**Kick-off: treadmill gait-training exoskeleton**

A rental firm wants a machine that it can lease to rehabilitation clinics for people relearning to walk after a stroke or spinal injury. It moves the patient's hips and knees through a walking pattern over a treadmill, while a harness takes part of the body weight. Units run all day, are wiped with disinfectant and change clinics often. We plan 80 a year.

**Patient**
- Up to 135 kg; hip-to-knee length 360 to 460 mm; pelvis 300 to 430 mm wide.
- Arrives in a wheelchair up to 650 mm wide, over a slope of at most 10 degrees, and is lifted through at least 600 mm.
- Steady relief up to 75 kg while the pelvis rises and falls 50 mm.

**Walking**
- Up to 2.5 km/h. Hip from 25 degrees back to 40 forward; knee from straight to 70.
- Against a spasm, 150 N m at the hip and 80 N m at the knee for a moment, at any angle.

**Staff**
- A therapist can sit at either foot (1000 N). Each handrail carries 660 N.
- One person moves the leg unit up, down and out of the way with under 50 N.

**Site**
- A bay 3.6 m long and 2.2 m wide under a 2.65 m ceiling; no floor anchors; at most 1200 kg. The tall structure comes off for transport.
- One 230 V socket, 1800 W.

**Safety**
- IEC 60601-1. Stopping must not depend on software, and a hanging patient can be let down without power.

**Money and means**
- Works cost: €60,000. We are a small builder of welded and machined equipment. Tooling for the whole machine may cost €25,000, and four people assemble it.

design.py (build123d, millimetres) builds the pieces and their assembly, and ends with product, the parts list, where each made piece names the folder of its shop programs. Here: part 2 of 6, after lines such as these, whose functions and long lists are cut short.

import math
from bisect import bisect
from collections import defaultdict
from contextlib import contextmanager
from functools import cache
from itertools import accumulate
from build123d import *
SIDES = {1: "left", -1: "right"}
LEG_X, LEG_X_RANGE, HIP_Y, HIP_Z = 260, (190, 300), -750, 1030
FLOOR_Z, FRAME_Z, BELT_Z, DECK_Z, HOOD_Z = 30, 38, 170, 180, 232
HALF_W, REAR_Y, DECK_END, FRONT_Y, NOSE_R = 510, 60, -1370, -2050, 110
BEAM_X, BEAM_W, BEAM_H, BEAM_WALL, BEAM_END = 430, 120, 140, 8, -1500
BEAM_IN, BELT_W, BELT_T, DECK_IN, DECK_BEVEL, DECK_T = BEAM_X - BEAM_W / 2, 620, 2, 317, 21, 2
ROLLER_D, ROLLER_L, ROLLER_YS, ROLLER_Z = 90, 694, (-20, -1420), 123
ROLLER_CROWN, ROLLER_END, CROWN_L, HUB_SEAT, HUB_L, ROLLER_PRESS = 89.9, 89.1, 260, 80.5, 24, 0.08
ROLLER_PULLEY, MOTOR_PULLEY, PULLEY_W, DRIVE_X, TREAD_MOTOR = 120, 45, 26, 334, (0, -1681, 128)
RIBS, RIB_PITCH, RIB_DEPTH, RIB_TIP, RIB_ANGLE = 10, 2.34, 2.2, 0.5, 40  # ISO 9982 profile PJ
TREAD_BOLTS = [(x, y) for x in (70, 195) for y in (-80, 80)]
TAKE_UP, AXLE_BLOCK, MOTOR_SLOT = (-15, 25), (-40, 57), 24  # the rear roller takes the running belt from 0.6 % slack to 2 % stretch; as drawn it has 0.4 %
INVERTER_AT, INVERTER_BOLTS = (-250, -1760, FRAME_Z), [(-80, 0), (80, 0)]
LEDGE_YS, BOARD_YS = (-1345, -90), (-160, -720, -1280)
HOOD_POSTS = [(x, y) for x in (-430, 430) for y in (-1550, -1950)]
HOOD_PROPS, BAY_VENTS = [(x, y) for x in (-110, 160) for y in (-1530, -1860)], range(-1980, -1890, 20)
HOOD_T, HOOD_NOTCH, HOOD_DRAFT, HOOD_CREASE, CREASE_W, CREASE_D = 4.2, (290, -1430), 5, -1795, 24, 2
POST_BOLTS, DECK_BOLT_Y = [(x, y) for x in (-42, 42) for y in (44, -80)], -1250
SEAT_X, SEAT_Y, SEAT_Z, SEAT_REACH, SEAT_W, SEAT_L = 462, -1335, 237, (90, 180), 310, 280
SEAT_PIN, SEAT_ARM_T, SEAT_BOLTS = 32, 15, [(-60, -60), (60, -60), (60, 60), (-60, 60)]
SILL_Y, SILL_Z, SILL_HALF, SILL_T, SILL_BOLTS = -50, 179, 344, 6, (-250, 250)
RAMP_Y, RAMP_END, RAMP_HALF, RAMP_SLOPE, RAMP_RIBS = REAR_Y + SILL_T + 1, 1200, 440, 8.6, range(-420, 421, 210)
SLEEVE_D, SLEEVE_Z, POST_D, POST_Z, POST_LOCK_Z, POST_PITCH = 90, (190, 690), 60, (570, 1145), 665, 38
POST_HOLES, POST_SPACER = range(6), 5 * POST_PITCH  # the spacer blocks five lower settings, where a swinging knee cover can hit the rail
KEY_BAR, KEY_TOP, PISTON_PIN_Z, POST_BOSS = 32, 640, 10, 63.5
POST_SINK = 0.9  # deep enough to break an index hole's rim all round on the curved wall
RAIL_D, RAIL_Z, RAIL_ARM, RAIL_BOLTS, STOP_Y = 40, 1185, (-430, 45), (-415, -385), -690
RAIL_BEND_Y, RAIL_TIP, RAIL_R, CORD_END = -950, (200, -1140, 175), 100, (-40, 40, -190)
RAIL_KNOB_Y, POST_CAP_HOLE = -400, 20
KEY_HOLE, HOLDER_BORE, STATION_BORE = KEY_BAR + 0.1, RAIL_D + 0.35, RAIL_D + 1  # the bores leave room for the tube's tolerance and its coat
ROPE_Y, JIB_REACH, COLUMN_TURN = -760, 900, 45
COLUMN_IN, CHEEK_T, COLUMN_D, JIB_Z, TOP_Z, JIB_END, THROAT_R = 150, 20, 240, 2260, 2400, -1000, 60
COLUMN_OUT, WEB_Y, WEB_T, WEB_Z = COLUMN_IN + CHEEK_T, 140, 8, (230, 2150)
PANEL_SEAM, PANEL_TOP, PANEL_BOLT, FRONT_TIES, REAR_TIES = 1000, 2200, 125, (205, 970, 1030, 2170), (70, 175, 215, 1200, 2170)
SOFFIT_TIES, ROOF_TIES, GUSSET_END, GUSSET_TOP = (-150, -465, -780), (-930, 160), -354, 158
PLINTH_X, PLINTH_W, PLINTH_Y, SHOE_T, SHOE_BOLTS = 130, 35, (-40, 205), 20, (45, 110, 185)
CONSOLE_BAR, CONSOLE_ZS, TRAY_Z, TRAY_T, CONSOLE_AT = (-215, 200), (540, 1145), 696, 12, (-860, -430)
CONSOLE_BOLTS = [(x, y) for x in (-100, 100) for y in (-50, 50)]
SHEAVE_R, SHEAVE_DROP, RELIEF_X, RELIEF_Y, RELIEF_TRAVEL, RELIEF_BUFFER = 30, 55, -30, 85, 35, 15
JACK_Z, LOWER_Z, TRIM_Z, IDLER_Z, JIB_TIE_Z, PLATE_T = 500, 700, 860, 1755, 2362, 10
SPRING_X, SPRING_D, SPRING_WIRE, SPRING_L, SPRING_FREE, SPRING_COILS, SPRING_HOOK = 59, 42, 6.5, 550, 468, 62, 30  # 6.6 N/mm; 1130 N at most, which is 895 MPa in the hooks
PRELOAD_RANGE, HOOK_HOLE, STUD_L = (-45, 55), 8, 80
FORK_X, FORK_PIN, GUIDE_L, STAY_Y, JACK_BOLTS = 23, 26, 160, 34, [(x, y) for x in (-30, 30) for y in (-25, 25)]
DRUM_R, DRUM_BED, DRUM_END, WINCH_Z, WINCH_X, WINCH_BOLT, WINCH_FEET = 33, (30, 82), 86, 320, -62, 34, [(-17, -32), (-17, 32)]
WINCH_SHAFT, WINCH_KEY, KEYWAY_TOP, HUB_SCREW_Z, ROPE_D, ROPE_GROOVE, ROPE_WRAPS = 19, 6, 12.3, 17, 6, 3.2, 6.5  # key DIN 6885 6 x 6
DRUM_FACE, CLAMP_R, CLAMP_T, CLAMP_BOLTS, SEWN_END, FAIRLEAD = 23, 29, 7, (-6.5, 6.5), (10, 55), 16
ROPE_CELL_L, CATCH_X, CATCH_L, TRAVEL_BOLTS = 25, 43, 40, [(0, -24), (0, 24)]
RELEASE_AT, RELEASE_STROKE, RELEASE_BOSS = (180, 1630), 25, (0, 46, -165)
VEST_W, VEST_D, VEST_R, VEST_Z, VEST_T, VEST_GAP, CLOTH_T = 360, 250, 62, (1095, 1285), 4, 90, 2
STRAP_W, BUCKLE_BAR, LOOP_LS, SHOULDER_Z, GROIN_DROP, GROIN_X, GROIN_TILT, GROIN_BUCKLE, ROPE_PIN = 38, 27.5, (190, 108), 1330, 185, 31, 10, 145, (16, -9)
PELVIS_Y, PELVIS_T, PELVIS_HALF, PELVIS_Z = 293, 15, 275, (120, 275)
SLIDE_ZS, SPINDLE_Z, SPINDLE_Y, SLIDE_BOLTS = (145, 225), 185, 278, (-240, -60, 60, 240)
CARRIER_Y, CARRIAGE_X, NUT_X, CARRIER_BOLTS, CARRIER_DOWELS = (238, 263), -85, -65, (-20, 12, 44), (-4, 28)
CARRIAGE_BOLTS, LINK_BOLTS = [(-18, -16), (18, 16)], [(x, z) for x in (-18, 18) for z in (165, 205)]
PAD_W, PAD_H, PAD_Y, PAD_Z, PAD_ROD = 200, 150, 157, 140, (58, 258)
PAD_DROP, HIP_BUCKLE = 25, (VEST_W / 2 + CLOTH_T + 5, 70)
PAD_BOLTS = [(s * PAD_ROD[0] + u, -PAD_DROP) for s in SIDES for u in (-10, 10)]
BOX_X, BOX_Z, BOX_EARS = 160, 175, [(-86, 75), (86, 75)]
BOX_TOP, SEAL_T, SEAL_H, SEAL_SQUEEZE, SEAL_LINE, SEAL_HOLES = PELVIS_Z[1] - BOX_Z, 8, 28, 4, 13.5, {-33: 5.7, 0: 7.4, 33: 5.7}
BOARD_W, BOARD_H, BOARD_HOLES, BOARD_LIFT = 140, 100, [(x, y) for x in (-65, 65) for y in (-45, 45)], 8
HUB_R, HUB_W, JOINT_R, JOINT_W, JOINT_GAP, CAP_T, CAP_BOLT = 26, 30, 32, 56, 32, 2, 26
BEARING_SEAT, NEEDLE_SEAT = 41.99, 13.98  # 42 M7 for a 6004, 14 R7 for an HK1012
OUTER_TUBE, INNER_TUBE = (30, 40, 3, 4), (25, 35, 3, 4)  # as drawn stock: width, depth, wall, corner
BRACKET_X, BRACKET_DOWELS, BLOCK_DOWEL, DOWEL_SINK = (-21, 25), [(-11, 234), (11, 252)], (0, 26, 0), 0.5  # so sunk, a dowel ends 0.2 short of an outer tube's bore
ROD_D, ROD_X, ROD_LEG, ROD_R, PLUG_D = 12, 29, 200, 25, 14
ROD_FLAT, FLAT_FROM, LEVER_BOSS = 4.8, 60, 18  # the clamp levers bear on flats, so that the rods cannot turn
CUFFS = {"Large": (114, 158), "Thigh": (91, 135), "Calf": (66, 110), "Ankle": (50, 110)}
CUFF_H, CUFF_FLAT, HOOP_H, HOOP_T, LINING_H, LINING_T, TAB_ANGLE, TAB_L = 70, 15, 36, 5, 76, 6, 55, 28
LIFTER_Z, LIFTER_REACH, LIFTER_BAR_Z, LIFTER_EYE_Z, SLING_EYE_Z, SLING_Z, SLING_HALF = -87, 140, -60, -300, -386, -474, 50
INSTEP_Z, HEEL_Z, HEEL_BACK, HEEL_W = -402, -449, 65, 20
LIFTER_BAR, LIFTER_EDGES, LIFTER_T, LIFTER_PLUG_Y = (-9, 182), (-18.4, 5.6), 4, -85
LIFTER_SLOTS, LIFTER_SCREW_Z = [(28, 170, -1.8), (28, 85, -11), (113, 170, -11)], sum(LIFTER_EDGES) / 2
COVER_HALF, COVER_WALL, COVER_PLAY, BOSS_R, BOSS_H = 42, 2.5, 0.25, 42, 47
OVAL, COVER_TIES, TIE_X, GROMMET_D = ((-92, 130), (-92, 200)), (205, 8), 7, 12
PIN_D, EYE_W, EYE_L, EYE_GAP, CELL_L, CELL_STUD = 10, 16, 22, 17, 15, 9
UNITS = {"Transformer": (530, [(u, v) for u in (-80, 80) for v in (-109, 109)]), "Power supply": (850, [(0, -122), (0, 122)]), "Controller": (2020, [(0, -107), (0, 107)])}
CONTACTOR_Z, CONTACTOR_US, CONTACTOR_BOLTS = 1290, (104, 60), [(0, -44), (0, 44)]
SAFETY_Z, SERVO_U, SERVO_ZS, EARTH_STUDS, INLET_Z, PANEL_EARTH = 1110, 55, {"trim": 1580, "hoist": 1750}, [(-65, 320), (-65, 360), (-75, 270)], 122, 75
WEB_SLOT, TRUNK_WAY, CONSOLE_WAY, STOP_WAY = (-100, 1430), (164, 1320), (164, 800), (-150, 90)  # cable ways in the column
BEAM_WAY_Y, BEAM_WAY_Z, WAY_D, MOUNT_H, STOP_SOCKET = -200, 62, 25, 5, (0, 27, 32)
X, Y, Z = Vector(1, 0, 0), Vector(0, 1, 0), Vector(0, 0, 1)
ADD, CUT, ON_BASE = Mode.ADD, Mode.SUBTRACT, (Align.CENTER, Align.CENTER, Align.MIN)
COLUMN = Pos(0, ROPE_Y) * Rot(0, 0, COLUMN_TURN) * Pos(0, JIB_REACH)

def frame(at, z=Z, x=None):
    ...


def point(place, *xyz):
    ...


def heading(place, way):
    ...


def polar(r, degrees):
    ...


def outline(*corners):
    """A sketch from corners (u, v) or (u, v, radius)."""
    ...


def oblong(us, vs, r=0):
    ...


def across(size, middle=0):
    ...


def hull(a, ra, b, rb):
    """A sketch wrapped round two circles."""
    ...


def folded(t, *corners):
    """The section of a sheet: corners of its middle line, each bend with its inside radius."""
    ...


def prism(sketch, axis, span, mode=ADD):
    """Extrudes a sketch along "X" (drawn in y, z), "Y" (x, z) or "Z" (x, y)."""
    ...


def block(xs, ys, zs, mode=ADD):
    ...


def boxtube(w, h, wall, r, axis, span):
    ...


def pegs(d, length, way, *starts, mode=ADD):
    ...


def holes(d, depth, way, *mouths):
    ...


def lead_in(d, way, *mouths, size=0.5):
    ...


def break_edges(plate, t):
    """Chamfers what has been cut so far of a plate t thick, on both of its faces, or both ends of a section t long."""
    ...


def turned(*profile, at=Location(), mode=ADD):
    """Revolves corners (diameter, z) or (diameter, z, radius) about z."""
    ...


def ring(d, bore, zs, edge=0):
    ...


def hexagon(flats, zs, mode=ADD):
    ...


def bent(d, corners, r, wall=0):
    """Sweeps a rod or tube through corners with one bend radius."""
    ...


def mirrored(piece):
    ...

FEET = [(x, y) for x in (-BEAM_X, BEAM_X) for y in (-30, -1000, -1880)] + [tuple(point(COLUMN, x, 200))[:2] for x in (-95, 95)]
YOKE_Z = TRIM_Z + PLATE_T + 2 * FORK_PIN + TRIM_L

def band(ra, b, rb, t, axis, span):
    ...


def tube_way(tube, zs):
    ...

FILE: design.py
def make_cuff_clamp():
    with BuildPart() as clamp:
        prism(outline((-12, -15), (LEVER_BOSS, -15, 5), (LEVER_BOSS, 15, 5), (-12, 15)), "X", across(24))
        holes(ROD_D + 0.1, 24, X, (-12, 0, 0))
        holes(8, LEVER_BOSS, Y, (0, 0, 0))  # M8, clamp lever
        holes(4, 10, Y, (0, -12, -10), (0, -12, 10))
    return clamp.part


def cuff_section(size):
    """The strap's ends overlap at the front, and close there with hook-and-loop tape. On the shank its end stands off as a pull tab."""
    r = CUFFS[size][0]
    w, d = r + CLOTH_T / 2, r + CLOTH_T / 2 + CUFF_FLAT
    lap = CLOTH_T + 0.1
    if size in ("Calf", "Ankle"):
        corner = 4 + (w + lap - 4) * math.tan(math.radians(TAB_ANGLE / 2))
        u, v = polar(corner + 10, TAB_ANGLE)
        end = (corner, -d - lap, r - 4 + lap), (corner + u, v - d - lap, 16), (corner + u + TAB_L, v - d - lap)
    else:
        end = (w + lap, -d - lap, r - 4 + lap), (w + lap, -CUFF_FLAT - 1)
    return CLOTH_T, (0, -d), (w, -d, r - 4), (w, d, r - 4), (-w, d, r - 4), (-w, -d - lap, r - 4), *end


def hoop_back(size):
    return CUFFS[size][0] + CLOTH_T + CUFF_FLAT + 3 + HOOP_T


def hoop_section(size):
    w, d = CUFFS[size][0] + CLOTH_T + 1.5 + HOOP_T / 2, hoop_back(size) - HOOP_T / 2
    return HOOP_T, (w, -10), (w, d, w - 12), (-w, d, w - 12), (-w, -10)


def lining_section(size):
    """Open at the front, where the strap closes."""
    r = CUFFS[size][0]
    w, d, bend = r - LINING_T / 2, r - LINING_T / 2 + CUFF_FLAT, r - 4 - LINING_T
    return LINING_T, (2, -d), (w, -d, bend), (w, d, bend), (-w, d, bend), (-w, -d, bend), (-2, -d)


def cuff(size):
    with BuildPart() as strap:
        prism(folded(*cuff_section(size)), "Z", across(CUFF_H))
        holes(4.1, 300, X, (-150, 0, 0))
    return strap.part


def hoop(size):
    with BuildPart() as strip:
        prism(folded(*hoop_section(size)), "Z", across(HOOP_H))
        holes(4.1, 300, X, (-150, 0, 0))
        holes(4.5, 150, Y, (0, 0, -10), (0, 0, 10))
    return strip.part


def lining(size):
    """Cloth-faced foam; it covers the rivets and the strap's edges."""
    return webbing(lining_section(size), "Z", LINING_H)


def make_large_pad():
    return lining("Large")


def make_thigh_pad():
    return lining("Thigh")


def make_calf_pad():
    return lining("Calf")


def make_ankle_pad():
    return lining("Ankle")


def make_large_cuff():
    return cuff("Large")


def make_thigh_cuff():
    return cuff("Thigh")


def make_calf_cuff():
    return cuff("Calf")


def make_ankle_cuff():
    return cuff("Ankle")


def make_large_hoop():
    return hoop("Large")


def make_thigh_hoop():
    return hoop("Thigh")


def make_calf_hoop():
    return hoop("Calf")


def make_ankle_hoop():
    return hoop("Ankle")


def make_swivel_plate():
    with BuildPart() as plate:
        prism(oblong(across(28), across(LINING_H), 5), "Z", (0, 1.5))
        for x in (-9, 9):
            prism(hull((x, -32), 1.5, (x, 32), 1.5), "Z", (0, 1.5), CUT)
        holes(4.1, 1.5, Z, (0, 0))
    return plate.part


def make_lifter_arm():
    y, z = -LIFTER_REACH, LIFTER_BAR_Z - LIFTER_Z
    with BuildPart() as arm:
        prism(outline((0, -14), (0, 14), (y + 30, 14, 9), (y + 18, z + 12, 6), (y - LIFTER_T / 2, z + 12), (y - LIFTER_T / 2, 0, 10), (y + 12, -14, 20)), "X", across(18))
        block(across(42), across(52), across(28))
        tube_way(OUTER_TUBE, across(28))
        block(across(18), across(LIFTER_T, y), (z + LIFTER_EDGES[0] - 0.15, z + LIFTER_EDGES[1] + 0.15), CUT)
        holes(6, 11, Y, (0, y + LIFTER_T / 2, z + LIFTER_SCREW_Z))
        holes(PLUG_D, 18, X, (-9, LIFTER_PLUG_Y, 0))
        holes(6, 12, -Y, BLOCK_DOWEL)  # H7
    return arm.part


def make_lifter_bar():
    with BuildPart() as bar:
        prism(oblong(LIFTER_BAR, LIFTER_EDGES, 2), "Y", across(LIFTER_T))
        holes(6.6, LIFTER_T, Y, (0, -LIFTER_T / 2, LIFTER_SCREW_Z))
        for start, end, z in LIFTER_SLOTS:
            prism(hull((start, z), 2.2, (end, z), 2.2), "Y", across(LIFTER_T), CUT)
    return bar.part


LIFTER_DROP = LIFTER_EYE_Z - LIFTER_BAR_Z - 1.8
LIFTER_IN, LIFTER_TOP = (LIFTER_T + CLOTH_T) / 2, LIFTER_EDGES[1] + CLOTH_T
LIFTER_OUT = LIFTER_IN + CLOTH_T + 0.1
LIFTER_STRAP = CLOTH_T, (LIFTER_IN, 3), (LIFTER_IN, LIFTER_DROP, 2), (-LIFTER_IN, LIFTER_DROP, 2), (-LIFTER_IN, LIFTER_TOP, 2), (LIFTER_OUT, LIFTER_TOP, 2), (LIFTER_OUT, -170)
SLING_SIDE = [(SLING_HALF + 1.2, SLING_EYE_Z + 12), (SLING_HALF + 1.2, SLING_Z + 1, 12)]
FOOT_SLING = CLOTH_T, *[(-x, *rest) for x, *rest in SLING_SIDE], *SLING_SIDE[::-1]
SLING_IN, SLING_OUT = across(2 * CLOTH_T, SLING_SIDE[0][0])
INSTEP_STRAP = CLOTH_T, (-SLING_IN, SLING_Z + 16), (-SLING_IN, INSTEP_Z, 25), (SLING_IN, INSTEP_Z, 25), (SLING_IN, SLING_Z + 16)
HEEL_STRAP = CLOTH_T, (-SLING_OUT, -STRAP_W / 2), (-SLING_OUT, LIFTER_REACH + HEEL_BACK, 45), (SLING_OUT, LIFTER_REACH + HEEL_BACK, 45), (SLING_OUT, -STRAP_W / 2)


def make_lifter_strap():
    with BuildPart() as strap:
        prism(folded(*LIFTER_STRAP), "X", across(25))
    return strap.part


def make_strap_lock():
    """Both ends of the strap pass straight through it"""
    with BuildPart() as lock:
        prism(oblong(across(32), across(30), 4), "Y", across(9))
        block(across(25.2), across(2 * CLOTH_T + 0.1), across(30), CUT)
        for z in (-6, 6):
            block(across(25.2), across(9), across(7, z), CUT)
    return lock.part


def make_foot_sling():
    with BuildPart() as sling:
        prism(folded(*FOOT_SLING), "Y", across(38))
        holes(4.1, 4 * SLING_HALF, X, (-2 * SLING_HALF, 0, SLING_EYE_Z))
    return sling.part


def make_instep_strap():
    """It closes the sling over the shoe: sewn to one side, and drawn tight onto hook-and-loop tape on the other."""
    return webbing(INSTEP_STRAP, "Y")


def make_heel_strap():
    """It keeps the sling from working forward off the toe, and closes like the instep strap."""
    return webbing(HEEL_STRAP, "Z", HEEL_W)


def make_lifter_spring():
    """A loop for the webbing above, an eye for the rivet below."""
    length = LIFTER_EYE_Z - SLING_EYE_Z
    with BuildPart() as spring:
        ring(14, 10.8, (14 - length, -14))  # the coils' envelope
        bent(1.6, [(x, 0, z) for x, z in ((-5, -16), (-17, -6), (-17, 0), (17, 0), (17, -6), (5, -16))], 3)
        prism(hull((0, -length), 4, (0, 15 - length), 6.5), "X", across(1.6))
        holes(4.1, 2, X, (-1, 0, -length))
    return spring.part


# ---- Pelvis ----


def make_left_hip_carrier():
    face, neck, y = -JOINT_W / 2, -COVER_HALF - 5, CARRIER_Y[0]
    with BuildPart() as carrier:
        prism(outline((face, -32), (face, 56), (neck, 56, 5), (neck, 250, 5), (CARRIAGE_X - 38, 250, 5), (CARRIAGE_X - 38, 115, 20), (-75, -32, 10)), "Y", CARRIER_Y)
        prism(outline((-58, 0, 7), (-58, 108, 7), (-110, 108, 7), (-76, 0, 7)), "Y", (y, y + 19), CUT)
        holes(8, 20, -X, *[(face, sum(CARRIER_Y) / 2, z) for z in CARRIER_BOLTS])
        for z in CARRIER_DOWELS:
            turned((0, 0), (11, 0), (10, 0.5), (10, 18), (9.8, 18), (0, 21), at=frame((face, sum(CARRIER_Y) / 2, z), -X), mode=CUT)  # H7
        holes(5.5, 25, Y, *[(CARRIAGE_X + u, y, z + v) for z in SLIDE_ZS for u, v in CARRIAGE_BOLTS], *[(NUT_X, y, SPINDLE_Z + v) for v in (-11, 11)])
    return carrier.part


def make_right_hip_carrier():
    return mirrored(make_left_hip_carrier())


def make_pelvis_plate():
    y = PELVIS_Y
    with BuildPart() as plate:
        prism(oblong(across(2 * PELVIS_HALF), PELVIS_Z, 12), "Y", (y, y + PELVIS_T))
        holes(5, PELVIS_T, Y, *[(x, y, z) for x in SLIDE_BOLTS for z in SLIDE_ZS])
        holes(8, PELVIS_T, Y, *[(x, y, z) for x, z in LINK_BOLTS])
        for s in SIDES:
            holes(4, PELVIS_T, Y, *[(s * x, y, SPINDLE_Z + v) for x in SPINDLE_BLOCKS for v in (-11, 11)], *[(s * BOX_X + u, y, BOX_Z + v) for u, v in BOX_EARS])
            holes(3, 9, -Y, *[(s * BOX_X + u, y + PELVIS_T, BOX_Z + v) for u, v in BOARD_HOLES])
            holes(ROD_D + 0.1, PELVIS_T, Y, (s * PAD_ROD[0], y, PAD_ROD[1]))
            holes(8, PELVIS_Z[1] - PAD_ROD[1], Z, (s * PAD_ROD[0], y + PELVIS_T / 2, PAD_ROD[1]))  # M8, clamp lever
    return plate.part


SPINDLE_BLOCKS = (LEG_X_RANGE[0] + NUT_X - 24, LEG_X_RANGE[1] + NUT_X + 24)  # they stop the nuts


def make_spindle_block():
    with BuildPart() as bearing:
        block(across(16), (-9, 15), across(32))
        holes(12.1, 16, X, (-8, 0, 0))
        holes(4.5, 24, Y, (0, -9, -11), (0, -9, 11))
    return bearing.part


def make_width_spindle():
    with BuildPart() as spindle:
        ring(12, 0, (-PELVIS_HALF - 20, PELVIS_HALF + 5), 1)
    return spindle.part


def make_width_nut():
    with BuildPart() as nut:
        block(across(32), (-15, 12), across(32))
        holes(12.06, 32, X, (-16, 0, 0))
        holes(5, 13, Y, (0, -15, -11), (0, -15, 11))
    return nut.part


def make_hand_wheel():
    with BuildPart() as wheel:
        turned((12, 0), (26, 0), (26, 20, 3), (80, 20, 5), (80, 36, 5), (62, 36, 3), (62, 28), (12, 28))
        holes(6, 14, X, (0, 0, 12))
    return wheel.part


def make_shaft_collar():
    with BuildPart() as collar:
        ring(24, 12, (0, 12), 0.5)
        holes(6, 14, X, (0, 0, 6))
    return collar.part


def make_slide_rail():
    with BuildPart() as rail:
        prism(outline((0, -10), (0, 10), (-7, 10), (-9, 8), (-12, 8), (-14, 10), (-17.5, 10), (-17.5, -10), (-14, -10), (-12, -8), (-9, -8), (-7, -10)), "X", across(520))
        holes(6, 18, -Y, *[(x, 0, 0) for x in SLIDE_BOLTS])
        holes(9.5, 9, -Y, *[(x, -9, 0) for x in SLIDE_BOLTS])
    return rail.part


def make_slide_carriage():
    with BuildPart() as carriage:
        block(across(74), (-30, -5), across(44))
        prism(outline((0, -10.05), (0, 10.05), (-7.05, 10.05), (-9.05, 8.05), (-11.95, 8.05), (-13.95, 10.05), (-17.55, 10.05), (-17.55, -10.05), (-13.95, -10.05), (-11.95, -8.05), (-9.05, -8.05), (-7.05, -10.05)), "X", across(74), CUT)
        holes(5, 7, Y, *[(s * u, -30, v) for u, v in CARRIAGE_BOLTS for s in SIDES])
    return carriage.part


def cushion_shape(w, length, zs, grow=0):
    with BuildPart() as shape:
        prism(oblong(across(w + 2 * grow), across(length + 2 * grow), 28 + grow), "Z", (zs[0], zs[1] + grow))
        fillet(shape.edges().group_by(Axis.Z)[-1], 8 + grow)
    return shape.part


def cushion_cover(w, length, zs):
    outside, inside = cushion_shape(w, length, zs, 1.5), cushion_shape(w, length, zs)
    with BuildPart() as cover:
        add(outside)
        add(inside, mode=CUT)
    return cover.part


def cushion_foam(w, length, zs):
    prism(oblong(across(w - 16), across(length - 16), 20), "Z", zs)


def make_pad_plate():
    with BuildPart() as plate:
        prism(oblong(across(PAD_W), across(PAD_H), 28), "Z", (0, 3))
        holes(4.5, 3, Z, *PAD_BOLTS)
    return plate.part


def make_pad_foam():
    with BuildPart() as foam:
        cushion_foam(PAD_W, PAD_H, (3, 28))
        for s in SIDES:
            prism(hull((s * PAD_ROD[0] - 6, -PAD_DROP), 10, (s * PAD_ROD[0] + 6, -PAD_DROP), 10), "Z", (3, 28), CUT)
    return foam.part


def make_pad_cover():
    return cushion_cover(PAD_W, PAD_H, (0, 28))


def make_hip_pad():
    """With the hip width wound in, one bears on each of the patient's hips."""
    with BuildPart() as pad:
        ring(60, 0, (0, 12))
    return pad.part


def make_cover_tie():
    with BuildPart() as tie:
        prism(oblong(across(24), across(10), 2), "Z", (0, 3))
        holes(3, 3, Z, (-TIE_X, 0), (TIE_X, 0))
    return tie.part


def make_pelvis_box():
    """It shuts in a leg's servo board and its plugs. Its roof squeezes the cable seal; its only openings are the vents underneath."""
    low = -BOARD_H / 2 - 5
    with BuildPart() as box:
        prism(oblong(across(BOARD_W + 16), (low, BOX_TOP), 8), "Z", (0, 40))
        fillet(box.edges().group_by(Axis.Z)[-1], 6)
        prism(hull(BOX_EARS[0], 7, BOX_EARS[1], 7), "Z", (0, 3))
        prism(oblong(across(BOARD_W + 10), (low + 3, BOX_TOP - 6), 5), "Z", (0, 36.5), CUT)
        block(across(BOARD_W - SEAL_SQUEEZE), (0, BOX_TOP), (0, SEAL_H - SEAL_SQUEEZE), CUT)
        holes(4.5, 3, Z, *BOX_EARS)
        holes(4, 3, Y, *[(x, low, 24) for x in range(-50, 51, 10)])
    return box.part


def make_cable_seal():
    """Closed-cell EPDM sponge that closes round the three cables. Without the knife slits through which they are laid in"""
    with BuildPart() as seal:
        block(across(BOARD_W), (BOX_TOP - SEAL_T, BOX_TOP), (0, SEAL_H))
        for u, d in SEAL_HOLES.items():
            holes(d, SEAL_T, -Y, (u, BOX_TOP, SEAL_LINE))
    return seal.part


# ---- Treadmill ----


def make_floor_plate():
    """It ties the side beams together and reaches out under the column."""
    edge = COLUMN_OUT + 15
    outrigger = [(*tuple(point(COLUMN, x, y))[:2], 15) for x, y in ((-edge, COLUMN_D + 15), (edge, COLUMN_D + 15))]
    rear, front = point(COLUMN, edge, 0), point(COLUMN, -edge, 0)
    with BuildPart() as plate:
        prism(outline((HALF_W, REAR_Y), (HALF_W, FRONT_Y, NOSE_R), (-HALF_W, FRONT_Y, NOSE_R), (-HALF_W, front.X + front.Y + HALF_W), *outrigger, (rear.X + rear.Y - REAR_Y, REAR_Y)), "Z", (0, 8))
        for y in BAY_VENTS:
            prism(hull((-150, y), 4, (150, y), 4), "Z", (0, 8), CUT)
        holes(20.3, 8, Z, *HOOD_POSTS, *HOOD_PROPS)
        break_edges(plate, 8)
        holes(12, 8, Z, *FEET)
        holes(8, 8, Z, *[(x, TREAD_MOTOR[1] + y) for x, y in TREAD_BOLTS])
        holes(5, 8, Z, *[(INVERTER_AT[0] + x, INVERTER_AT[1] + y) for x, y in INVERTER_BOLTS])
    return plate.part


def make_side_beam():
    top = BEAM_H / 2
    with BuildPart() as beam:
        boxtube(BEAM_W, BEAM_H, BEAM_WALL, 10, "Y", (BEAM_END, REAR_Y))
        holes(8, BEAM_WALL, -Z, *[(x, y, top) for x, y in POST_BOLTS])
        holes(5, BEAM_WALL, -Z, (0, DECK_BOLT_Y, top))
        holes(SEAT_PIN, BEAM_H, -Z, *[(s * (SEAT_X - BEAM_X), SEAT_Y, top) for s in SIDES])
        holes(16.5, BEAM_WALL, Z, *[(0, y, -top) for x, y in FEET[:2]])
        holes(WAY_D, BEAM_W, X, (-BEAM_W / 2, BEAM_WAY_Y, BEAM_WAY_Z - FRAME_Z - top))
    return beam.part


def make_cross_member():
    with BuildPart() as member:
        boxtube(60, 30, 5, 5, "X", across(2 * BEAM_IN))
        holes(8, 5, -Y, *[(x, 30, 0) for x in SILL_BOLTS])
    return member.part


def make_deck_ledge():
    with BuildPart() as ledge:
        block(across(30), across(LEDGE_YS[1] - LEDGE_YS[0]), across(30))
        holes(6, 16, -Z, *[(0, y - sum(LEDGE_YS) / 2, 15) for y in BOARD_YS])
    return ledge.part


def make_axle_block():
    (inner, outer), near, far = AXLE_BLOCK, TAKE_UP[0] - 10, TAKE_UP[1] + 10
    with BuildPart() as fork:
        prism(outline((inner, -25), (outer, -25), (outer, 20), (far, 20), (far, -10, 7), (near, -10, 7), (near, 20), (inner, 20)), "X", across(20))
        holes(9, outer, Y, (0, 0, 0))
    return fork.part


def make_running_deck():
    with BuildPart() as deck:
        prism(oblong(across(2 * BEAM_IN - 4), LEDGE_YS, 5), "Z", (-20, 0))
        mouths = [(s * (BEAM_IN - 15), y) for s in SIDES for y in BOARD_YS]
        holes(6.6, 20, -Z, *mouths)
    return deck.part


ROLLER_PROFILE = [(ROLLER_END, -ROLLER_L / 2), (ROLLER_END, -DECK_IN), (ROLLER_CROWN, -CROWN_L / 2), (ROLLER_CROWN, CROWN_L / 2), (ROLLER_END, DECK_IN), (ROLLER_END, ROLLER_L / 2)]
RIB_ZS = [(k - (RIBS - 1) / 2) * RIB_PITCH for k in range(RIBS)]


def make_roller_tube():
    """Its crown keeps the belt in the middle."""
    with BuildPart() as tube:
        turned((ROLLER_D - 10, -ROLLER_L / 2), *ROLLER_PROFILE, (ROLLER_D - 10, ROLLER_L / 2))
        holes(HUB_SEAT, HUB_L, Z, (0, 0, -ROLLER_L / 2), (0, 0, ROLLER_L / 2 - HUB_L))
    return tube.part


def make_roller_hub():
    with BuildPart() as hub:
        turned((36, -HUB_L), (HUB_SEAT - 0.4, -HUB_L), (HUB_SEAT + ROLLER_PRESS, 2 - HUB_L), (HUB_SEAT + ROLLER_PRESS, 0), (BEARING_SEAT + 1, 0), (BEARING_SEAT, -0.5), (BEARING_SEAT, -12), (36, -12))
    return hub.part


def make_roller_axle():
    with BuildPart() as axle:
        pegs(20, 2 * BEAM_IN - 2, X, (1 - BEAM_IN, 0, 0))
        holes(8, 20, Y, *[(s * (BEAM_IN - 10), -10, 0) for s in SIDES])
    return axle.part


def make_roller_pulley():
    root, mouth = ROLLER_PULLEY - 2 * RIB_DEPTH, RIB_TIP / 2 + RIB_DEPTH * math.tan(math.radians(RIB_ANGLE / 2))
    with BuildPart() as pulley:
        ring(ROLLER_PULLEY, ROLLER_END - ROLLER_PRESS, across(PULLEY_W), 0.5)
        for z in RIB_ZS:
            turned((ROLLER_PULLEY, z - mouth), (root, z - RIB_TIP / 2), (root, z + RIB_TIP / 2), (ROLLER_PULLEY, z + mouth), mode=CUT)
    return pulley.part


def make_running_belt():
    with BuildPart() as belt:
        band(ROLLER_D / 2, (ROLLER_YS[0] - ROLLER_YS[1], 0), ROLLER_D / 2, BELT_T, "X", across(BELT_W))
    return belt.part


def make_ribbed_belt():
    with BuildPart() as belt:
        band(ROLLER_PULLEY / 2, (TREAD_MOTOR[1] - ROLLER_YS[1], TREAD_MOTOR[2] - ROLLER_Z), MOTOR_PULLEY / 2, 2, "X", across(RIBS * RIB_PITCH))  # its back, without the ribs
    return belt.part


def make_treadmill_motor():
    with BuildPart() as motor:
        turned((0, 0), (140, 0, 12), (140, 50), (130, 50), (130, 240), (140, 240), (140, 262, 8), (19.1, 262), (19.1, 200), (0, 200), at=frame((0, 0, 0), X))
        for angle in range(-110, 111, 20):
            add(Rot(angle, 0, 0) * Solid.make_box(190, 3, 10, Plane((50, -1.5, 62))))  # cooling ribs
        block((50, 215), across(180 + MOTOR_SLOT), (FRAME_Z - TREAD_MOTOR[2], FRAME_Z - TREAD_MOTOR[2] + 12))
        block((60, 205), across(70), (-80, -50))
        for x, y in TREAD_BOLTS:  # slots to tension the ribbed belt
            prism(hull((x, y - MOTOR_SLOT / 2), 4.5, (x, y + MOTOR_SLOT / 2), 4.5), "Z", (-100, -70), CUT)
        block((90, 170), (-112, -60), (-25, 35))  # terminal box
        pegs(104, 42, -X, (0, 0, 0))  # spring brake
        sockets("Treadmill motor")
    return motor.part


def make_treadmill_rotor():
    with BuildPart() as rotor:
        turned((0, 200), (19, 200), (19, 270), (150, 270, 3), (150, 315, 3), (MOTOR_PULLEY, 315), (MOTOR_PULLEY, DRIVE_X + 15), (0, DRIVE_X + 15), at=frame((0, 0, 0), X))
    return rotor.part


SIDE_DECK = DECK_T, (DECK_IN, BELT_Z - 1), (DECK_IN + DECK_BEVEL, DECK_Z - 1, 4), (HALF_W - 1, DECK_Z - 1, 4), (HALF_W - 1, FRAME_Z + 1)


def side_deck(cut_back):
    """Its bevelled inner edge bears on the running deck."""
    with BuildPart() as deck:
        prism(folded(*SIDE_DECK), "Y", (DECK_END, REAR_Y))
        block((0, SILL_HALF + 2), (SILL_Y - 2, REAR_Y), (0, DECK_Z), CUT)
        if cut_back:  # the column's foot joins the beam here
            block((HALF_W - 8, HALF_W), (-505, REAR_Y), (0, DECK_Z), CUT)
        break_edges(deck, DECK_T)
        holes(9, DECK_T, -Z, *[(BEAM_X + x, y, DECK_Z) for x, y in POST_BOLTS])
        holes(5.5, DECK_T, -Z, (BEAM_X, DECK_BOLT_Y, DECK_Z))
        holes(SEAT_PIN + 1, DECK_T, -Z, (SEAT_X, SEAT_Y, DECK_Z))
        if not cut_back:
            holes(WAY_D, DECK_T, -X, (HALF_W, BEAM_WAY_Y, BEAM_WAY_Z))
    return deck.part


def make_left_side_deck():
    return side_deck(False)


def make_right_side_deck():
    return mirrored(side_deck(True))


HOOD_SKIRT = 3, (1.5 - HALF_W, DECK_END - 1), (1.5 - HALF_W, FRONT_Y + 1.5, NOSE_R - 3), (HALF_W - 1.5, FRONT_Y + 1.5, NOSE_R - 3), (HALF_W - 1.5, DECK_END - 1)


def make_hood_skirt():
    with BuildPart() as skirt:
        prism(folded(*HOOD_SKIRT), "Z", (FRAME_Z, DECK_Z - 1))
        break_edges(skirt, HOOD_SKIRT[0])
    return skirt.part


def hood_shape(inset):
    """The hood as a solid, or what lies so far inside it; its two wings reach back over the beams."""
    x, y, out, back = HOOD_NOTCH[0] + inset, HOOD_NOTCH[1] - inset, HALF_W - inset, DECK_END - inset
    half = [(out, FRONT_Y + inset, NOSE_R - inset), (out, back, 26 - inset), (x, back, 26 - inset), (x, y, 14 + inset)]
    with BuildPart() as shape:
        extrude(Pos(0, 0, DECK_Z) * outline(*half, *[(-u, v, r) for u, v, r in half[::-1]]), HOOD_Z - DECK_Z - inset, taper=HOOD_DRAFT)
        fillet(shape.edges().group_by(Axis.Z)[-1], 15 - inset)
        prism(outline((HOOD_CREASE, HOOD_Z - inset - CREASE_D), *[(v, HOOD_Z - inset + CREASE_D) for v in across(2 * CREASE_W, HOOD_CREASE)]), "X", across(2 * HALF_W), CUT)
    return shape.part


def make_hood():
    outside, inside = hood_shape(0), hood_shape(HOOD_T)
    with BuildPart() as hood:
        add(outside)
        add(inside, mode=CUT)
        holes(6.6, HOOD_T, -Z, *[(x, y, HOOD_Z) for x, y in HOOD_POSTS])
    return hood.part


def make_hood_post():
    with BuildPart() as post:
        ring(20, 0, (FLOOR_Z, HOOD_Z - HOOD_T))
        holes(6, 14, -Z, (0, 0, HOOD_Z - HOOD_T))
    return post.part


def make_hood_prop():
    with BuildPart() as prop:
        ring(20, 0, (FLOOR_Z, HOOD_Z - HOOD_T - 1))
    return prop.part


REAR_COVER = SILL_T, (SILL_Y, SILL_Z - SILL_T / 2), (REAR_Y + SILL_T / 2, SILL_Z - SILL_T / 2, 8), (REAR_Y + SILL_T / 2, FLOOR_Z)

def make_rear_cover():
    """Its flange is the sill between ramp and belt."""
    with BuildPart() as cover:
        prism(folded(*REAR_COVER), "X", across(2 * SILL_HALF))
        block(across(2 * HALF_W), (REAR_Y, REAR_Y + SILL_T), (FLOOR_Z, SILL_Z - 16))
        break_edges(cover, SILL_T)
        holes(9, SILL_T, Y, *[(x, REAR_Y, FRAME_Z + 15) for x in SILL_BOLTS])
        holes(16, SILL_T, Y, *[(s * (BEAM_IN - 10), REAR_Y, ROLLER_Z) for s in SIDES])  # the key reaches the belt's tension screws
        for x in RAMP_RIBS:
            block(across(7, x), (REAR_Y, RAMP_Y), (100, 135), CUT)
    return cover.part


def make_sill_mat():
    with BuildPart() as mat:
        block(across(2 * SILL_HALF - 24), (SILL_Y + 18, REAR_Y - 8), (0, 2))
    return mat.part


RAMP_L = round((RAMP_END - RAMP_Y) / math.cos(math.radians(RAMP_SLOPE)))


def make_ramp_plate():
    with BuildPart() as plate:
        prism(oblong(across(2 * RAMP_HALF), (0, RAMP_L), 10), "Z", (0, 4))
        break_edges(plate, 4)
    return plate.part


def make_ramp_mat():
    with BuildPart() as mat:
        prism(oblong(across(2 * RAMP_HALF - 50), (0, RAMP_L - 10), 10), "Z", (4, 6))
    return mat.part


def make_ramp_rib():
    """It stands on the floor and hooks into the rear cover."""
    y0, y1, top = RAMP_Y, RAMP_END - 40, SILL_Z - 4
    with BuildPart() as rib:
        prism(outline((y0, 0), (y1, 0), (y1, top - (y1 - y0) * math.tan(math.radians(RAMP_SLOPE))), (y0, top), (y0, 120), (REAR_Y - 12, 120, 4), (REAR_Y - 12, 90, 4), (REAR_Y - 1, 90), (REAR_Y - 1, 100), (y0, 100)), "X", across(6))
    return rib.part


def make_seat_arm():
    x, y = SEAT_REACH
    with BuildPart() as arm:
        prism(hull((0, 0), 36, SEAT_REACH, 100), "Z", across(SEAT_ARM_T))
        break_edges(arm, SEAT_ARM_T)
        holes(SEAT_PIN + 0.3, SEAT_ARM_T, Z, (0, 0, -SEAT_ARM_T / 2))
        holes(5.5, SEAT_ARM_T, Z, *[(x + u, y + v, -SEAT_ARM_T / 2) for u, v in SEAT_BOLTS])
    return arm.part


def make_seat_pin():
    with BuildPart() as pin:
        turned((0, FRAME_Z + 1), (SEAT_PIN - 2, FRAME_Z + 1), (SEAT_PIN - 0.1, FRAME_Z + 2), (SEAT_PIN - 0.1, DECK_Z + 1.5, 2.5), (48, DECK_Z + 1.5), (48, SEAT_Z), (SEAT_PIN, SEAT_Z), (SEAT_PIN, SEAT_Z + SEAT_ARM_T), (0, SEAT_Z + SEAT_ARM_T))
    return pin.part


def make_seat_board():
    with BuildPart() as board:
        prism(oblong(across(SEAT_W), across(SEAT_L), 28), "Z", (0, 12))
        holes(3.5, 12, Z, *SEAT_BOLTS)
    return board.part


def make_seat_foam():
    with BuildPart() as foam:
        cushion_foam(SEAT_W, SEAT_L, (12, 37))
    return foam.part


def make_seat_cover():
    return cushion_cover(SEAT_W, SEAT_L, (0, 37))


# ---- Handrails ----


def make_post_foot():
    with BuildPart() as foot:
        prism(outline((-80, REAR_Y, 15), (-80, -110, 25), (80, -110, 25), (80, REAR_Y, 15)), "Z", (0, 8))
        holes(9, 8, Z, *POST_BOLTS)
        lead_in(9, -Z, *[(x, y, 8) for x, y in POST_BOLTS], size=4.5)  # ISO 10642 M8
        holes(20, 8, Z, (0, 0))
    return foot.part


def make_post_sleeve():
    with BuildPart() as sleeve:
        ring(SLEEVE_D, SLEEVE_D - 6, (DECK_Z + 8, SLEEVE_Z[1]))
        holes(25, 50, Y, (0, 0, POST_LOCK_Z))
    return sleeve.part


def make_post_boss():
    with BuildPart() as boss:
        turned((20, SLEEVE_D / 2 - 3), (24.8, SLEEVE_D / 2 - 3), (24.8, SLEEVE_D / 2), (36, SLEEVE_D / 2), (36, POST_BOSS), (20, POST_BOSS))  # M20 x 1.5 for the index plunger
    return boss.part


def make_key_bar():
    """Bright square bar, left bare and greased. It stands inside the post, and keeps the rail from swinging."""
    with BuildPart() as bar:
        block(across(KEY_BAR), across(KEY_BAR), (DECK_Z + 8, KEY_TOP))
    return bar.part


def make_post_spacer():
    """It stands loose round the key bar, and ends the rail's way down."""
    with BuildPart() as spacer:
        ring(POST_D, 46, (0, POST_SPACER), 1)
    return spacer.part


def make_key_plate():
    with BuildPart() as plate:
        ring(POST_D - 8.3, 0, (0, 15))
        block(across(KEY_HOLE), across(KEY_HOLE), (0, 15), CUT)
    return plate.part


def make_post_ring():
    """It hides the sleeve's weld."""
    with BuildPart() as trim:
        turned((97, 0), (100, 0), (100, 10), (96, 28), (SLEEVE_D + 0.5, 28), (SLEEVE_D + 0.5, 6), (97, 6))
    return trim.part


def make_post_collar():
    with BuildPart() as collar:
        turned((POST_D + 0.3, -60), (SLEEVE_D - 8, -60), (SLEEVE_D - 6.5, -59), (SLEEVE_D - 6.5, 0), (SLEEVE_D, 0), (SLEEVE_D, 7), (SLEEVE_D - 6, 10), (POST_D + 0.3, 10))
        holes(20.5, 50, Y, (0, 0, POST_LOCK_Z - SLEEVE_Z[1]))  # the plunger's body holds it in the sleeve
    return collar.part


def make_post_piston():
    with BuildPart() as piston:
        ring(SLEEVE_D - 6.5, POST_D + 0.1, (0, 30), 1)
        holes(6.1, SLEEVE_D, X, (-SLEEVE_D / 2, 0, PISTON_PIN_Z))
    return piston.part


def make_rail_post():
    with BuildPart() as post:
        ring(POST_D, POST_D - 8, POST_Z)
        mouths = [(0, POST_D / 2, POST_LOCK_Z - 0.4 + k * POST_PITCH) for k in POST_HOLES]
        holes(12.8, POST_D / 2, -Y, *mouths)
        lead_in(12.8, -Y, *mouths, size=POST_SINK)
        holes(6, POST_D, X, (-POST_D / 2, 0, POST_Z[0] + PISTON_PIN_Z))  # H7
    return post.part


def make_rail_arm():
    with BuildPart() as arm:
        boxtube(70, 80, 3, 6, "Y", RAIL_ARM)
        break_edges(arm, RAIL_ARM[1] - RAIL_ARM[0])
        holes(9, 3, Z, *[(0, y, -40) for y in RAIL_BOLTS])
        holes(9, 70, X, (-35, RAIL_KNOB_Y, 0))
        holes(POST_CAP_HOLE, 3, -Z, (0, 0, 40))
    return arm.part


def make_rail_holder():
    with BuildPart() as holder:
        prism(oblong(across(63.8), (-37, 36.8), 4), "Y", (0, 60))
        holes(HOLDER_BORE, 60, Y, (0, 0, 0))
        holes(8, 37, Z, *[(0, y - RAIL_ARM[0], -37) for y in RAIL_BOLTS])
        holes(8, 64, X, (-32, RAIL_KNOB_Y - RAIL_ARM[0], 0))
    return holder.part


RAIL_CORNERS = [(0, RAIL_ARM[0] + 120, 0), (0, RAIL_BEND_Y, 0), (0, RAIL_TIP[1], math.hypot(RAIL_TIP[0], RAIL_TIP[2]))]
RAIL_LEAN = math.degrees(math.atan2(RAIL_TIP[0], RAIL_TIP[2]))


def make_handrail():
    with BuildPart() as rail:
        bent(RAIL_D, RAIL_CORNERS, RAIL_R, 4)
        for up in [heading(Rot(0, s * RAIL_LEAN, 0), Z) for s in SIDES]:  # for the screws' tips, on either side of the belt
            holes(8.5, 6, up, *[Y * y - up * RAIL_D / 2 for y in RAIL_BOLTS])
    return rail.part


# ---- Column and jib ----


def column_cheek():
    prism(outline((0, FRAME_Z + 2), (COLUMN_D, FRAME_Z + 2), (COLUMN_D, TOP_Z, 60), (JIB_END, TOP_Z, 40), (JIB_END, JIB_Z, 40), (0, JIB_Z, THROAT_R)), "X", across(CHEEK_T))


def make_gate_cheek():
    with BuildPart() as cheek:
        column_cheek()
        break_edges(cheek, CHEEK_T)
        holes(WAY_D, CHEEK_T, X, (-CHEEK_T / 2, *TRUNK_WAY))
    return cheek.part


def make_console_cheek():
    with BuildPart() as cheek:
        column_cheek()
        break_edges(cheek, CHEEK_T)
        holes(9, CHEEK_T, X, *[(-CHEEK_T / 2, CONSOLE_BAR[1], z + 25) for z in CONSOLE_ZS])
        holes(WAY_D, CHEEK_T, X, (-CHEEK_T / 2, *CONSOLE_WAY))
        holes(11, CHEEK_T, X, (-CHEEK_T / 2, RELIEF_Y - DRUM_R, WINCH_Z))
        holes(12, CHEEK_T, X, (-CHEEK_T / 2, *RELEASE_AT))  # M12
    return cheek.part


def make_column_gusset():
    with BuildPart() as gusset:
        block(across(CHEEK_T), (GUSSET_END, -1), (FRAME_Z, GUSSET_TOP))
        break_edges(gusset, CHEEK_T)
        holes(WAY_D, CHEEK_T, X, (-CHEEK_T / 2, *STOP_WAY))
    return gusset.part


def make_column_infill():
    """It ties the column's plinths to the side beam."""
    x, front, rear = -BEAM_X - BEAM_W / 2, point(COLUMN, -COLUMN_OUT, -1), point(COLUMN, COLUMN_OUT, -1)
    with BuildPart() as infill:
        prism(outline((front.X, front.Y), (x, front.X + front.Y - x), (x, rear.Y - rear.X + x)), "Z", (GUSSET_TOP, GUSSET_TOP + 8))
        break_edges(infill, 8)
    return infill.part


def make_column_plinth():
    """Two of them belong to the bed. The column is delivered apart, set down over them and bolted on."""
    with BuildPart() as plinth:
        block(across(PLINTH_W), PLINTH_Y, (FRAME_Z, GUSSET_TOP))
        holes(12, 28, -Z, *[(0, y, GUSSET_TOP) for y in SHOE_BOLTS])
    return plinth.part


def make_column_shoe():
    with BuildPart() as shoe:
        block(across(2 * (COLUMN_IN - PLINTH_X)), (0, PLINTH_Y[1]), (0, SHOE_T))
        holes(13, SHOE_T, Z, *[(0, y) for y in SHOE_BOLTS])
    return shoe.part


def make_column_web():
    with BuildPart() as web:
        block(across(2 * COLUMN_IN), (0, WEB_T), WEB_Z)
        holes(9, WEB_T, Y, *[(RELIEF_X, 0, YOKE_Z + GUIDE_L / 2 + v) for v in (-18, 18)])
        holes(9, WEB_T, Y, *[(x, 0, WINCH_Z + v) for x, v in WINCH_FEET])
        holes(5, WEB_T, Y, *[(-u, 0, z + v) for z, bolts in (*UNITS.values(), (0, EARTH_STUDS)) for u, v in bolts])
        holes(5, WEB_T, Y, *[(-u, 0, CONTACTOR_Z + v) for u in CONTACTOR_US for _, v in CONTACTOR_BOLTS])
        holes(3, WEB_T, Y, *[(u, 0, SAFETY_Z + v) for u, v in BOARD_HOLES], *[(v - SERVO_U, 0, z + u) for z in SERVO_ZS.values() for u, v in BOARD_HOLES])
        prism(hull((-WEB_SLOT[0], WEB_SLOT[1] - 30), 18, (-WEB_SLOT[0], WEB_SLOT[1] + 30), 18), "Y", (0, WEB_T), CUT)
    return web.part


def make_column_tie():
    with BuildPart() as tie:
        block(across(2 * COLUMN_IN), across(30), (-20, 0))
        holes(5, 20, -Z, (-PANEL_BOLT, 0), (PANEL_BOLT, 0))
        holes(11, 20, -Z, (0, 0), (RELIEF_X - 2 * SHEAVE_R, 0))
    return tie.part


def make_panel_tab():
    with BuildPart() as tab:
        prism(outline((PANEL_BOLT - 12, -45, 8), (COLUMN_IN, -45), (COLUMN_IN, 45), (PANEL_BOLT - 12, 45, 8)), "Y", (0, 8))
        holes(5, 8, Y, *[(PANEL_BOLT, 0, z - PANEL_SEAM) for z in FRONT_TIES[1:3]])
    return tab.part


def panel(sheet, zs, bolts, t, vents=()):
    block(across(2 * COLUMN_IN - 2), (0, t), zs)
    for z in vents:
        prism(hull((-80, z), 2.5, (80, z), 2.5), "Y", (0, t), CUT)
    break_edges(sheet, t)
    holes(5.5, t, Y, *[(s * PANEL_BOLT, 0, z) for s in SIDES for z in bolts])


def make_lower_panel():
    with BuildPart() as sheet:
        panel(sheet, (DECK_Z, PANEL_SEAM - 3), FRONT_TIES[:2], 3)
    return sheet.part


def make_upper_panel():
    with BuildPart() as sheet:
        panel(sheet, (PANEL_SEAM + 3, PANEL_TOP - 11), FRONT_TIES[2:], 3)
    return sheet.part


def make_rear_door():
    with BuildPart() as sheet:
        panel(sheet, (196, PANEL_TOP - 1), REAR_TIES[2:], 2, vents=(*range(280, 400, 20), *range(2000, 2120, 20)))  # vents
    return sheet.part


def make_inlet_panel():
    with BuildPart() as sheet:
        panel(sheet, (FRAME_Z + 4, 194), REAR_TIES[:2], 2)
        block(across(47.5), (0, 2), across(27.5, INLET_Z), CUT)  # IEC 60320 C14 inlet with switch and fuse
        holes(5, 2, Y, (PANEL_EARTH, 0, INLET_Z))
    return sheet.part


JIB_SOFFIT = 2, (7, PANEL_TOP - 10), (7, JIB_Z + 5, THROAT_R + 4), (JIB_END + 5, JIB_Z + 5, 34), (JIB_END + 5, JIB_Z + 69)
JIB_ROOF = 2, (JIB_END + 5, JIB_Z + 71), (JIB_END + 5, TOP_Z - 4, 34), (COLUMN_D - 4, TOP_Z - 4, 55), (COLUMN_D - 4, PANEL_TOP + 1)


def make_jib_soffit():
    with BuildPart() as sheet:
        prism(folded(*JIB_SOFFIT), "X", across(2 * COLUMN_IN - 2))
        break_edges(sheet, JIB_SOFFIT[0])
        holes(5.5, 10, Z, *[(s * PANEL_BOLT, y, JIB_Z) for s in SIDES for y in SOFFIT_TIES])
        holes(WAY_D, 10, Z, (0, -JIB_REACH, JIB_Z))
    return sheet.part


def make_jib_roof():
    with BuildPart() as sheet:
        prism(folded(*JIB_ROOF), "X", across(2 * COLUMN_IN - 2))
        break_edges(sheet, JIB_ROOF[0])
        holes(5.5, 10, -Z, *[(s * PANEL_BOLT, y, TOP_Z) for s in SIDES for y in ROOF_TIES])
    return sheet.part


def make_console_bracket():
    with BuildPart() as bracket:
        prism(outline((45, -24), (45, 24), (-24, 24, 14), (-24, -24, 14)), "Z", (0, 50))
        holes(30.1, 50, Z, (0, 0))
        holes(8, 18, -X, (45, 0, 25))
        holes(6, 12, X, (-24, 0, 25))
        holes(6, 14, -Z, (32, -14, 50), (32, 14, 50))
    return bracket.part


def make_console_bar():
    with BuildPart() as bar:
        ring(30, 0, (CONSOLE_ZS[0], CONSOLE_ZS[1] + 50))
    return bar.part


def make_console_tray():
    x, y = tuple(point(COLUMN, *CONSOLE_BAR) - Vector(CONSOLE_AT))[:2]
    with BuildPart() as tray:
        prism(outline((-150, -90, 15), (150, -90, 15), (150, 90, 15), (x + 35, 90, 30), (x + 24, y - 18, 5), (x - 24, y - 18, 5), (-150, 90, 30)), "Z", (0, TRAY_T))
        break_edges(tray, TRAY_T)
        holes(6.6, TRAY_T, Z, *CONSOLE_BOLTS, (x - 14, y - 32), (x + 14, y - 32))
    return tray.part


SCREEN = Pos(0, -20, 80) * Rot(68, 0, 0)


def make_console():
    with BuildPart() as console:
        prism(outline((-110, 0, 4), (110, 0, 4), (110, 120, 8), (20, 120), (-15, 75), (-110, 60, 6)), "X", across(360))
        extrude(SCREEN * oblong(across(360), (0, 250), 10), 35, dir=heading(SCREEN, -Z))
        extrude(SCREEN * oblong(across(320), (25, 230)), 2, dir=heading(SCREEN, -Z), mode=CUT)
        holes(6, 12, Z, *CONSOLE_BOLTS)
        sockets("Console")
    return console.part


def make_console_screen():
    with BuildPart() as screen:
        block(across(317), (26.5, 228.5), (-2, 0))
    return screen.part


# ---- Weight support ----


def make_sheave():
    root, r = 2 * SHEAVE_R - ROPE_D, ROPE_GROOVE
    with BuildPart() as sheave:
        turned((NEEDLE_SEAT, -8), (root + 14, -8), (root + 14, -r), (root, -r, r), (root, r, r), (root + 14, r), (root + 14, 8), (NEEDLE_SEAT, 8))
    return sheave.part


def sheave_fork(foot, screw):
    side = [*foot, (24, 25, 20), (10, SHEAVE_DROP + 13, 11)]
    prism(outline(*side, *[(-u, *rest) for u, *rest in side[::-1]]), "X", across(HUB_W))
    prism(oblong(across(EYE_GAP), (16, 80), 6.2), "Y", across(60), CUT)
    holes(PIN_D, HUB_W, X, (-HUB_W / 2, 0, SHEAVE_DROP))  # H7
    holes(screw, 18, Z, (0, 0))


def make_sheave_fork():
    with BuildPart() as fork:
        sheave_fork([(24, 0)], 10)
    return fork.part


def make_relief_fork():
    """Should the rope sensor break, its ears land under two shoulder screws after 1 mm. They also keep it from unscrewing."""
    ear = CATCH_L - ROPE_CELL_L - 1
    with BuildPart() as fork:
        sheave_fork([(CATCH_X + 9, 0), (CATCH_X + 9, ear), (24, ear, 4.2)], 12)
        holes(11, ear, Z, (0, -CATCH_X), (0, CATCH_X))
    return fork.part


def make_rope_sensor():
    with BuildPart() as sensor:
        ring(32, 0, (0, ROPE_CELL_L), 1)
        ring(12, 0, (-PLATE_T, ROPE_CELL_L + 16), 0.8)
        sockets("Rope sensor")
    return sensor.part


def make_travel_sensor():
    with BuildPart() as sensor:
        prism(oblong(across(40), across(36), 4), "Z", (0, 22))
        prism(hull(TRAVEL_BOLTS[0], 6, TRAVEL_BOLTS[1], 6), "Z", (0, 3))
        holes(4.5, 3, Z, *TRAVEL_BOLTS)
        sockets("Travel sensor")
    return sensor.part


WINCH_BRACKET = 6, (WINCH_X - 3, 10), (WINCH_X - 3, WEB_Y - 3, 8), (WINCH_X + 70, WEB_Y - 3)
WINCH_BOLTS = [polar(WINCH_BOLT, 45 + 90 * k) for k in range(4)]


def make_winch_bracket():
    with BuildPart() as bracket:
        prism(folded(*WINCH_BRACKET), "Z", across(100))
        holes(30, 6, -X, (WINCH_X, RELIEF_Y - DRUM_R, 0))
        holes(6.6, 6, -X, *[(WINCH_X, RELIEF_Y - DRUM_R + u, v) for u, v in WINCH_BOLTS])
        holes(9, 6, -Y, *[(x, WEB_Y, v) for x, v in WINCH_FEET])
    return bracket.part


def make_winch_drum():
    """It is keyed to the gear motor, and its far end runs on a 6004. The rope's plain end passes its flange, and is clamped behind it."""
    core, (near, far) = 2 * DRUM_R - ROPE_D, DRUM_BED
    with BuildPart() as drum:
        turned((WINCH_SHAFT, 8), (36, 8), (36, DRUM_FACE), (80, DRUM_FACE), (80, near), (core, near), (core, far), (80, far), (80, DRUM_END),
               (BEARING_SEAT + 1, DRUM_END), (BEARING_SEAT, DRUM_END - 0.5), (BEARING_SEAT, DRUM_END - 12), (36, DRUM_END - 12), (36, DRUM_END - 14), (WINCH_SHAFT, DRUM_END - 14))
        block((0, KEYWAY_TOP), across(WINCH_KEY), (0, DRUM_END), CUT)
        holes(6, 18, X, (0, 0, HUB_SCREW_Z))  # M6, set screw
        holes(ROPE_D + 1, near - DRUM_FACE, -Z, (-DRUM_R - 1, 0, near))
        lead_in(ROPE_D + 1, Z, (-DRUM_R - 1, 0, DRUM_FACE), size=1.5)
        holes(4, 8, Z, *[(0, v - CLAMP_R, DRUM_FACE) for v in CLAMP_BOLTS])
    return drum.part


def make_rope_clamp():
    """Its groove squeezes the rope by a quarter. Behind the dead wraps it holds under 100 N."""
    with BuildPart() as clamp:
        prism(oblong(across(14), across(21), 3), "Z", (0, CLAMP_T))
        block(across(14), across(ROPE_D + 0.4), (0, 0.75 * ROPE_D), CUT)
        holes(4.3, CLAMP_T, Z, *[(0, v) for v in CLAMP_BOLTS])
    return clamp.part


def make_drum_stub():
    """Screwed to the cheek, it carries the drum's bearing."""
    face = WINCH_X + COLUMN_IN
    with BuildPart() as stub:
        turned((10, DRUM_END - 12), (18.4, DRUM_END - 12), (19.98, DRUM_END - 11.2), (19.98, DRUM_END), (27, DRUM_END), (27, face), (10, face))  # 20 g6, M10
    return stub.part


def make_winch_motor():
    with BuildPart() as motor:
        turned((0, -205), (64, -205, 4), (64, -85), (80, -85, 3), (80, 0), (WINCH_SHAFT + 0.1, 0), (WINCH_SHAFT + 0.1, -30), (0, -30))
        prism(oblong(across(50), (-80, -20), 5), "Y", (-72, -25))  # geared end switches and potentiometer
        pegs(14, 18, -Y, RELEASE_BOSS)  # the brake's release takes the Bowden cable
        holes(6, 12, -Z, *WINCH_BOLTS)
        sockets("Winch motor")
    return motor.part


def make_winch_shaft():
    with BuildPart() as shaft:
        ring(WINCH_SHAFT - 0.03, 0, (-30, 48), 0.8)
        ring(25, 0, (1, 8))
        block((0, KEYWAY_TOP - 0.3), across(WINCH_KEY - 0.03), (12, 44))
    return shaft.part


def make_release_nipple():
    with BuildPart() as nipple:
        hexagon(19, (0, 6))
        ring(12, 0, (-CHEEK_T - 4, 0), 0.8)
        holes(6.06, CHEEK_T + 10, -Z, (0, 0, 6))
    return nipple.part


def make_release_handle():
    with BuildPart() as handle:
        turned((0, -CHEEK_T - 4), (6, -CHEEK_T - 4), (6, 6), (14, 6), (14, 34), (0, 34))
        prism(hull((-34, 37), 7, (34, 37), 7), "Y", across(16))
    return handle.part


def make_jack_shelf():
    with BuildPart() as shelf:
        prism(outline((-45, -42, 8), (45, -42, 8), (45, WEB_Y - RELIEF_Y), (-45, WEB_Y - RELIEF_Y)), "Z", (0, PLATE_T))
        prism(hull((0, 0), 10, (0, -50), 10), "Z", (0, PLATE_T), CUT)
        holes(12.5, PLATE_T, Z, (0, STAY_Y))
        holes(6.6, PLATE_T, Z, *JACK_BOLTS)
    return shelf.part


def make_trim_shelf():
    with BuildPart() as shelf:
        prism(outline((-34, -26, 8), (34, -26, 8), (34, WEB_Y - RELIEF_Y), (-34, WEB_Y - RELIEF_Y)), "Z", (0, PLATE_T))
        holes(6, PLATE_T, Z, (-FORK_X, 0), (FORK_X, 0))
        holes(12.1, PLATE_T, Z, (0, STAY_Y))
        holes(6, 34, X, (0, STAY_Y, PLATE_T / 2))  # M6, set screw
    return shelf.part


def make_screw_jack():
    with BuildPart() as jack:
        prism(oblong(across(76), (-38, 42), 6), "Z", (-60, 0))
        pegs(54, 115, X, (38, -10, -32))
        holes(16.1, 40, -Z, (0, 0))
        holes(6, 14, -Z, *JACK_BOLTS)
        sockets("Screw jack")
    return jack.part


def make_jack_spindle():
    with BuildPart() as spindle:
        ring(16, 0, (-40, TRIM_Z - JACK_Z - 2), 1)
    return spindle.part


def make_jack_nut():
    with BuildPart() as nut:
        ring(26, 16.06, (-25, 0))
        ring(48, 16.06, (0, 10), 0.5)
        holes(5.5, 10, Z, (-18.5, 0), (18.5, 0))
    return nut.part


def spring_plate():
    prism(oblong(across(2 * SPRING_X + SPRING_D), (-26, 50), 12), "Z", (0, PLATE_T))
    holes(11, PLATE_T, Z, (-SPRING_X, 0), (SPRING_X, 0))


def make_lower_spring_plate():
    with BuildPart() as plate:
        spring_plate()
        holes(26.4, PLATE_T, Z, (0, 0))
        holes(16.3, PLATE_T, Z, (0, STAY_Y))
        holes(5, PLATE_T, Z, (-18.5, 0), (18.5, 0))
    return plate.part


def make_upper_spring_plate():
    with BuildPart() as plate:
        spring_plate()
        holes(12, PLATE_T, Z, (0, 0))  # M12, rope sensor
        holes(8, PLATE_T, Z, (-CATCH_X, 0), (CATCH_X, 0))
        holes(4, 11, Y, (0, -26, PLATE_T / 2))  # M4, the travel sensor's wire
        holes(6.6, PLATE_T, Z, (-FORK_X, 0), (FORK_X, 0))
    return plate.part


def make_earth_screw():
    screw = make_button_screw(5, 10)
    with BuildPart() as earth:
        add(Pos(0, 0, 1) * screw)
        ring(10, 0, (0, 1))
    return earth.part


def make_stay_sleeve():
    """It guides the lower spring plate, and stops it at the springs' greatest force, and before they go slack."""
    with BuildPart() as sleeve:
        ring(16, 12.4, (JACK_Z + PLATE_T + PRELOAD_RANGE[1] - LOWER_Z, TRIM_Z + PRELOAD_RANGE[0] - LOWER_Z))
    return sleeve.part


def make_stay_rod():
    with BuildPart() as rod:
        ring(12, 0, (0, TRIM_Z + PLATE_T - JACK_Z))
    return rod.part


def make_guide_rod():
    with BuildPart() as rod:
        ring(12, 0, (0, GUIDE_L))
        holes(6, 14, Z, (0, 0, 0), (0, 0, GUIDE_L - 14))
    return rod.part


def make_guide_block():
    with BuildPart() as guide:
        prism(oblong(across(72), (-17, WEB_Y - RELIEF_Y), 4), "Z", across(GUIDE_L - 2 * (RELIEF_TRAVEL + RELIEF_BUFFER)))
        holes(21.03, 60, Z, (-FORK_X, 0, -30), (FORK_X, 0, -30))  # linear bushes LM12LUU, bonded in
        holes(8, 18, -Y, *[(0, WEB_Y - RELIEF_Y, v) for v in (-18, 18)])
        holes(4, 11, Y, *[(u, -17, v) for u, v in TRAVEL_BOLTS])
    return guide.part


def make_relief_spring():
    with BuildPart() as spring:
        ring(SPRING_D, SPRING_D - 2 * SPRING_WIRE, (0, SPRING_L))  # the coils' envelope, without the hooks
    return spring.part
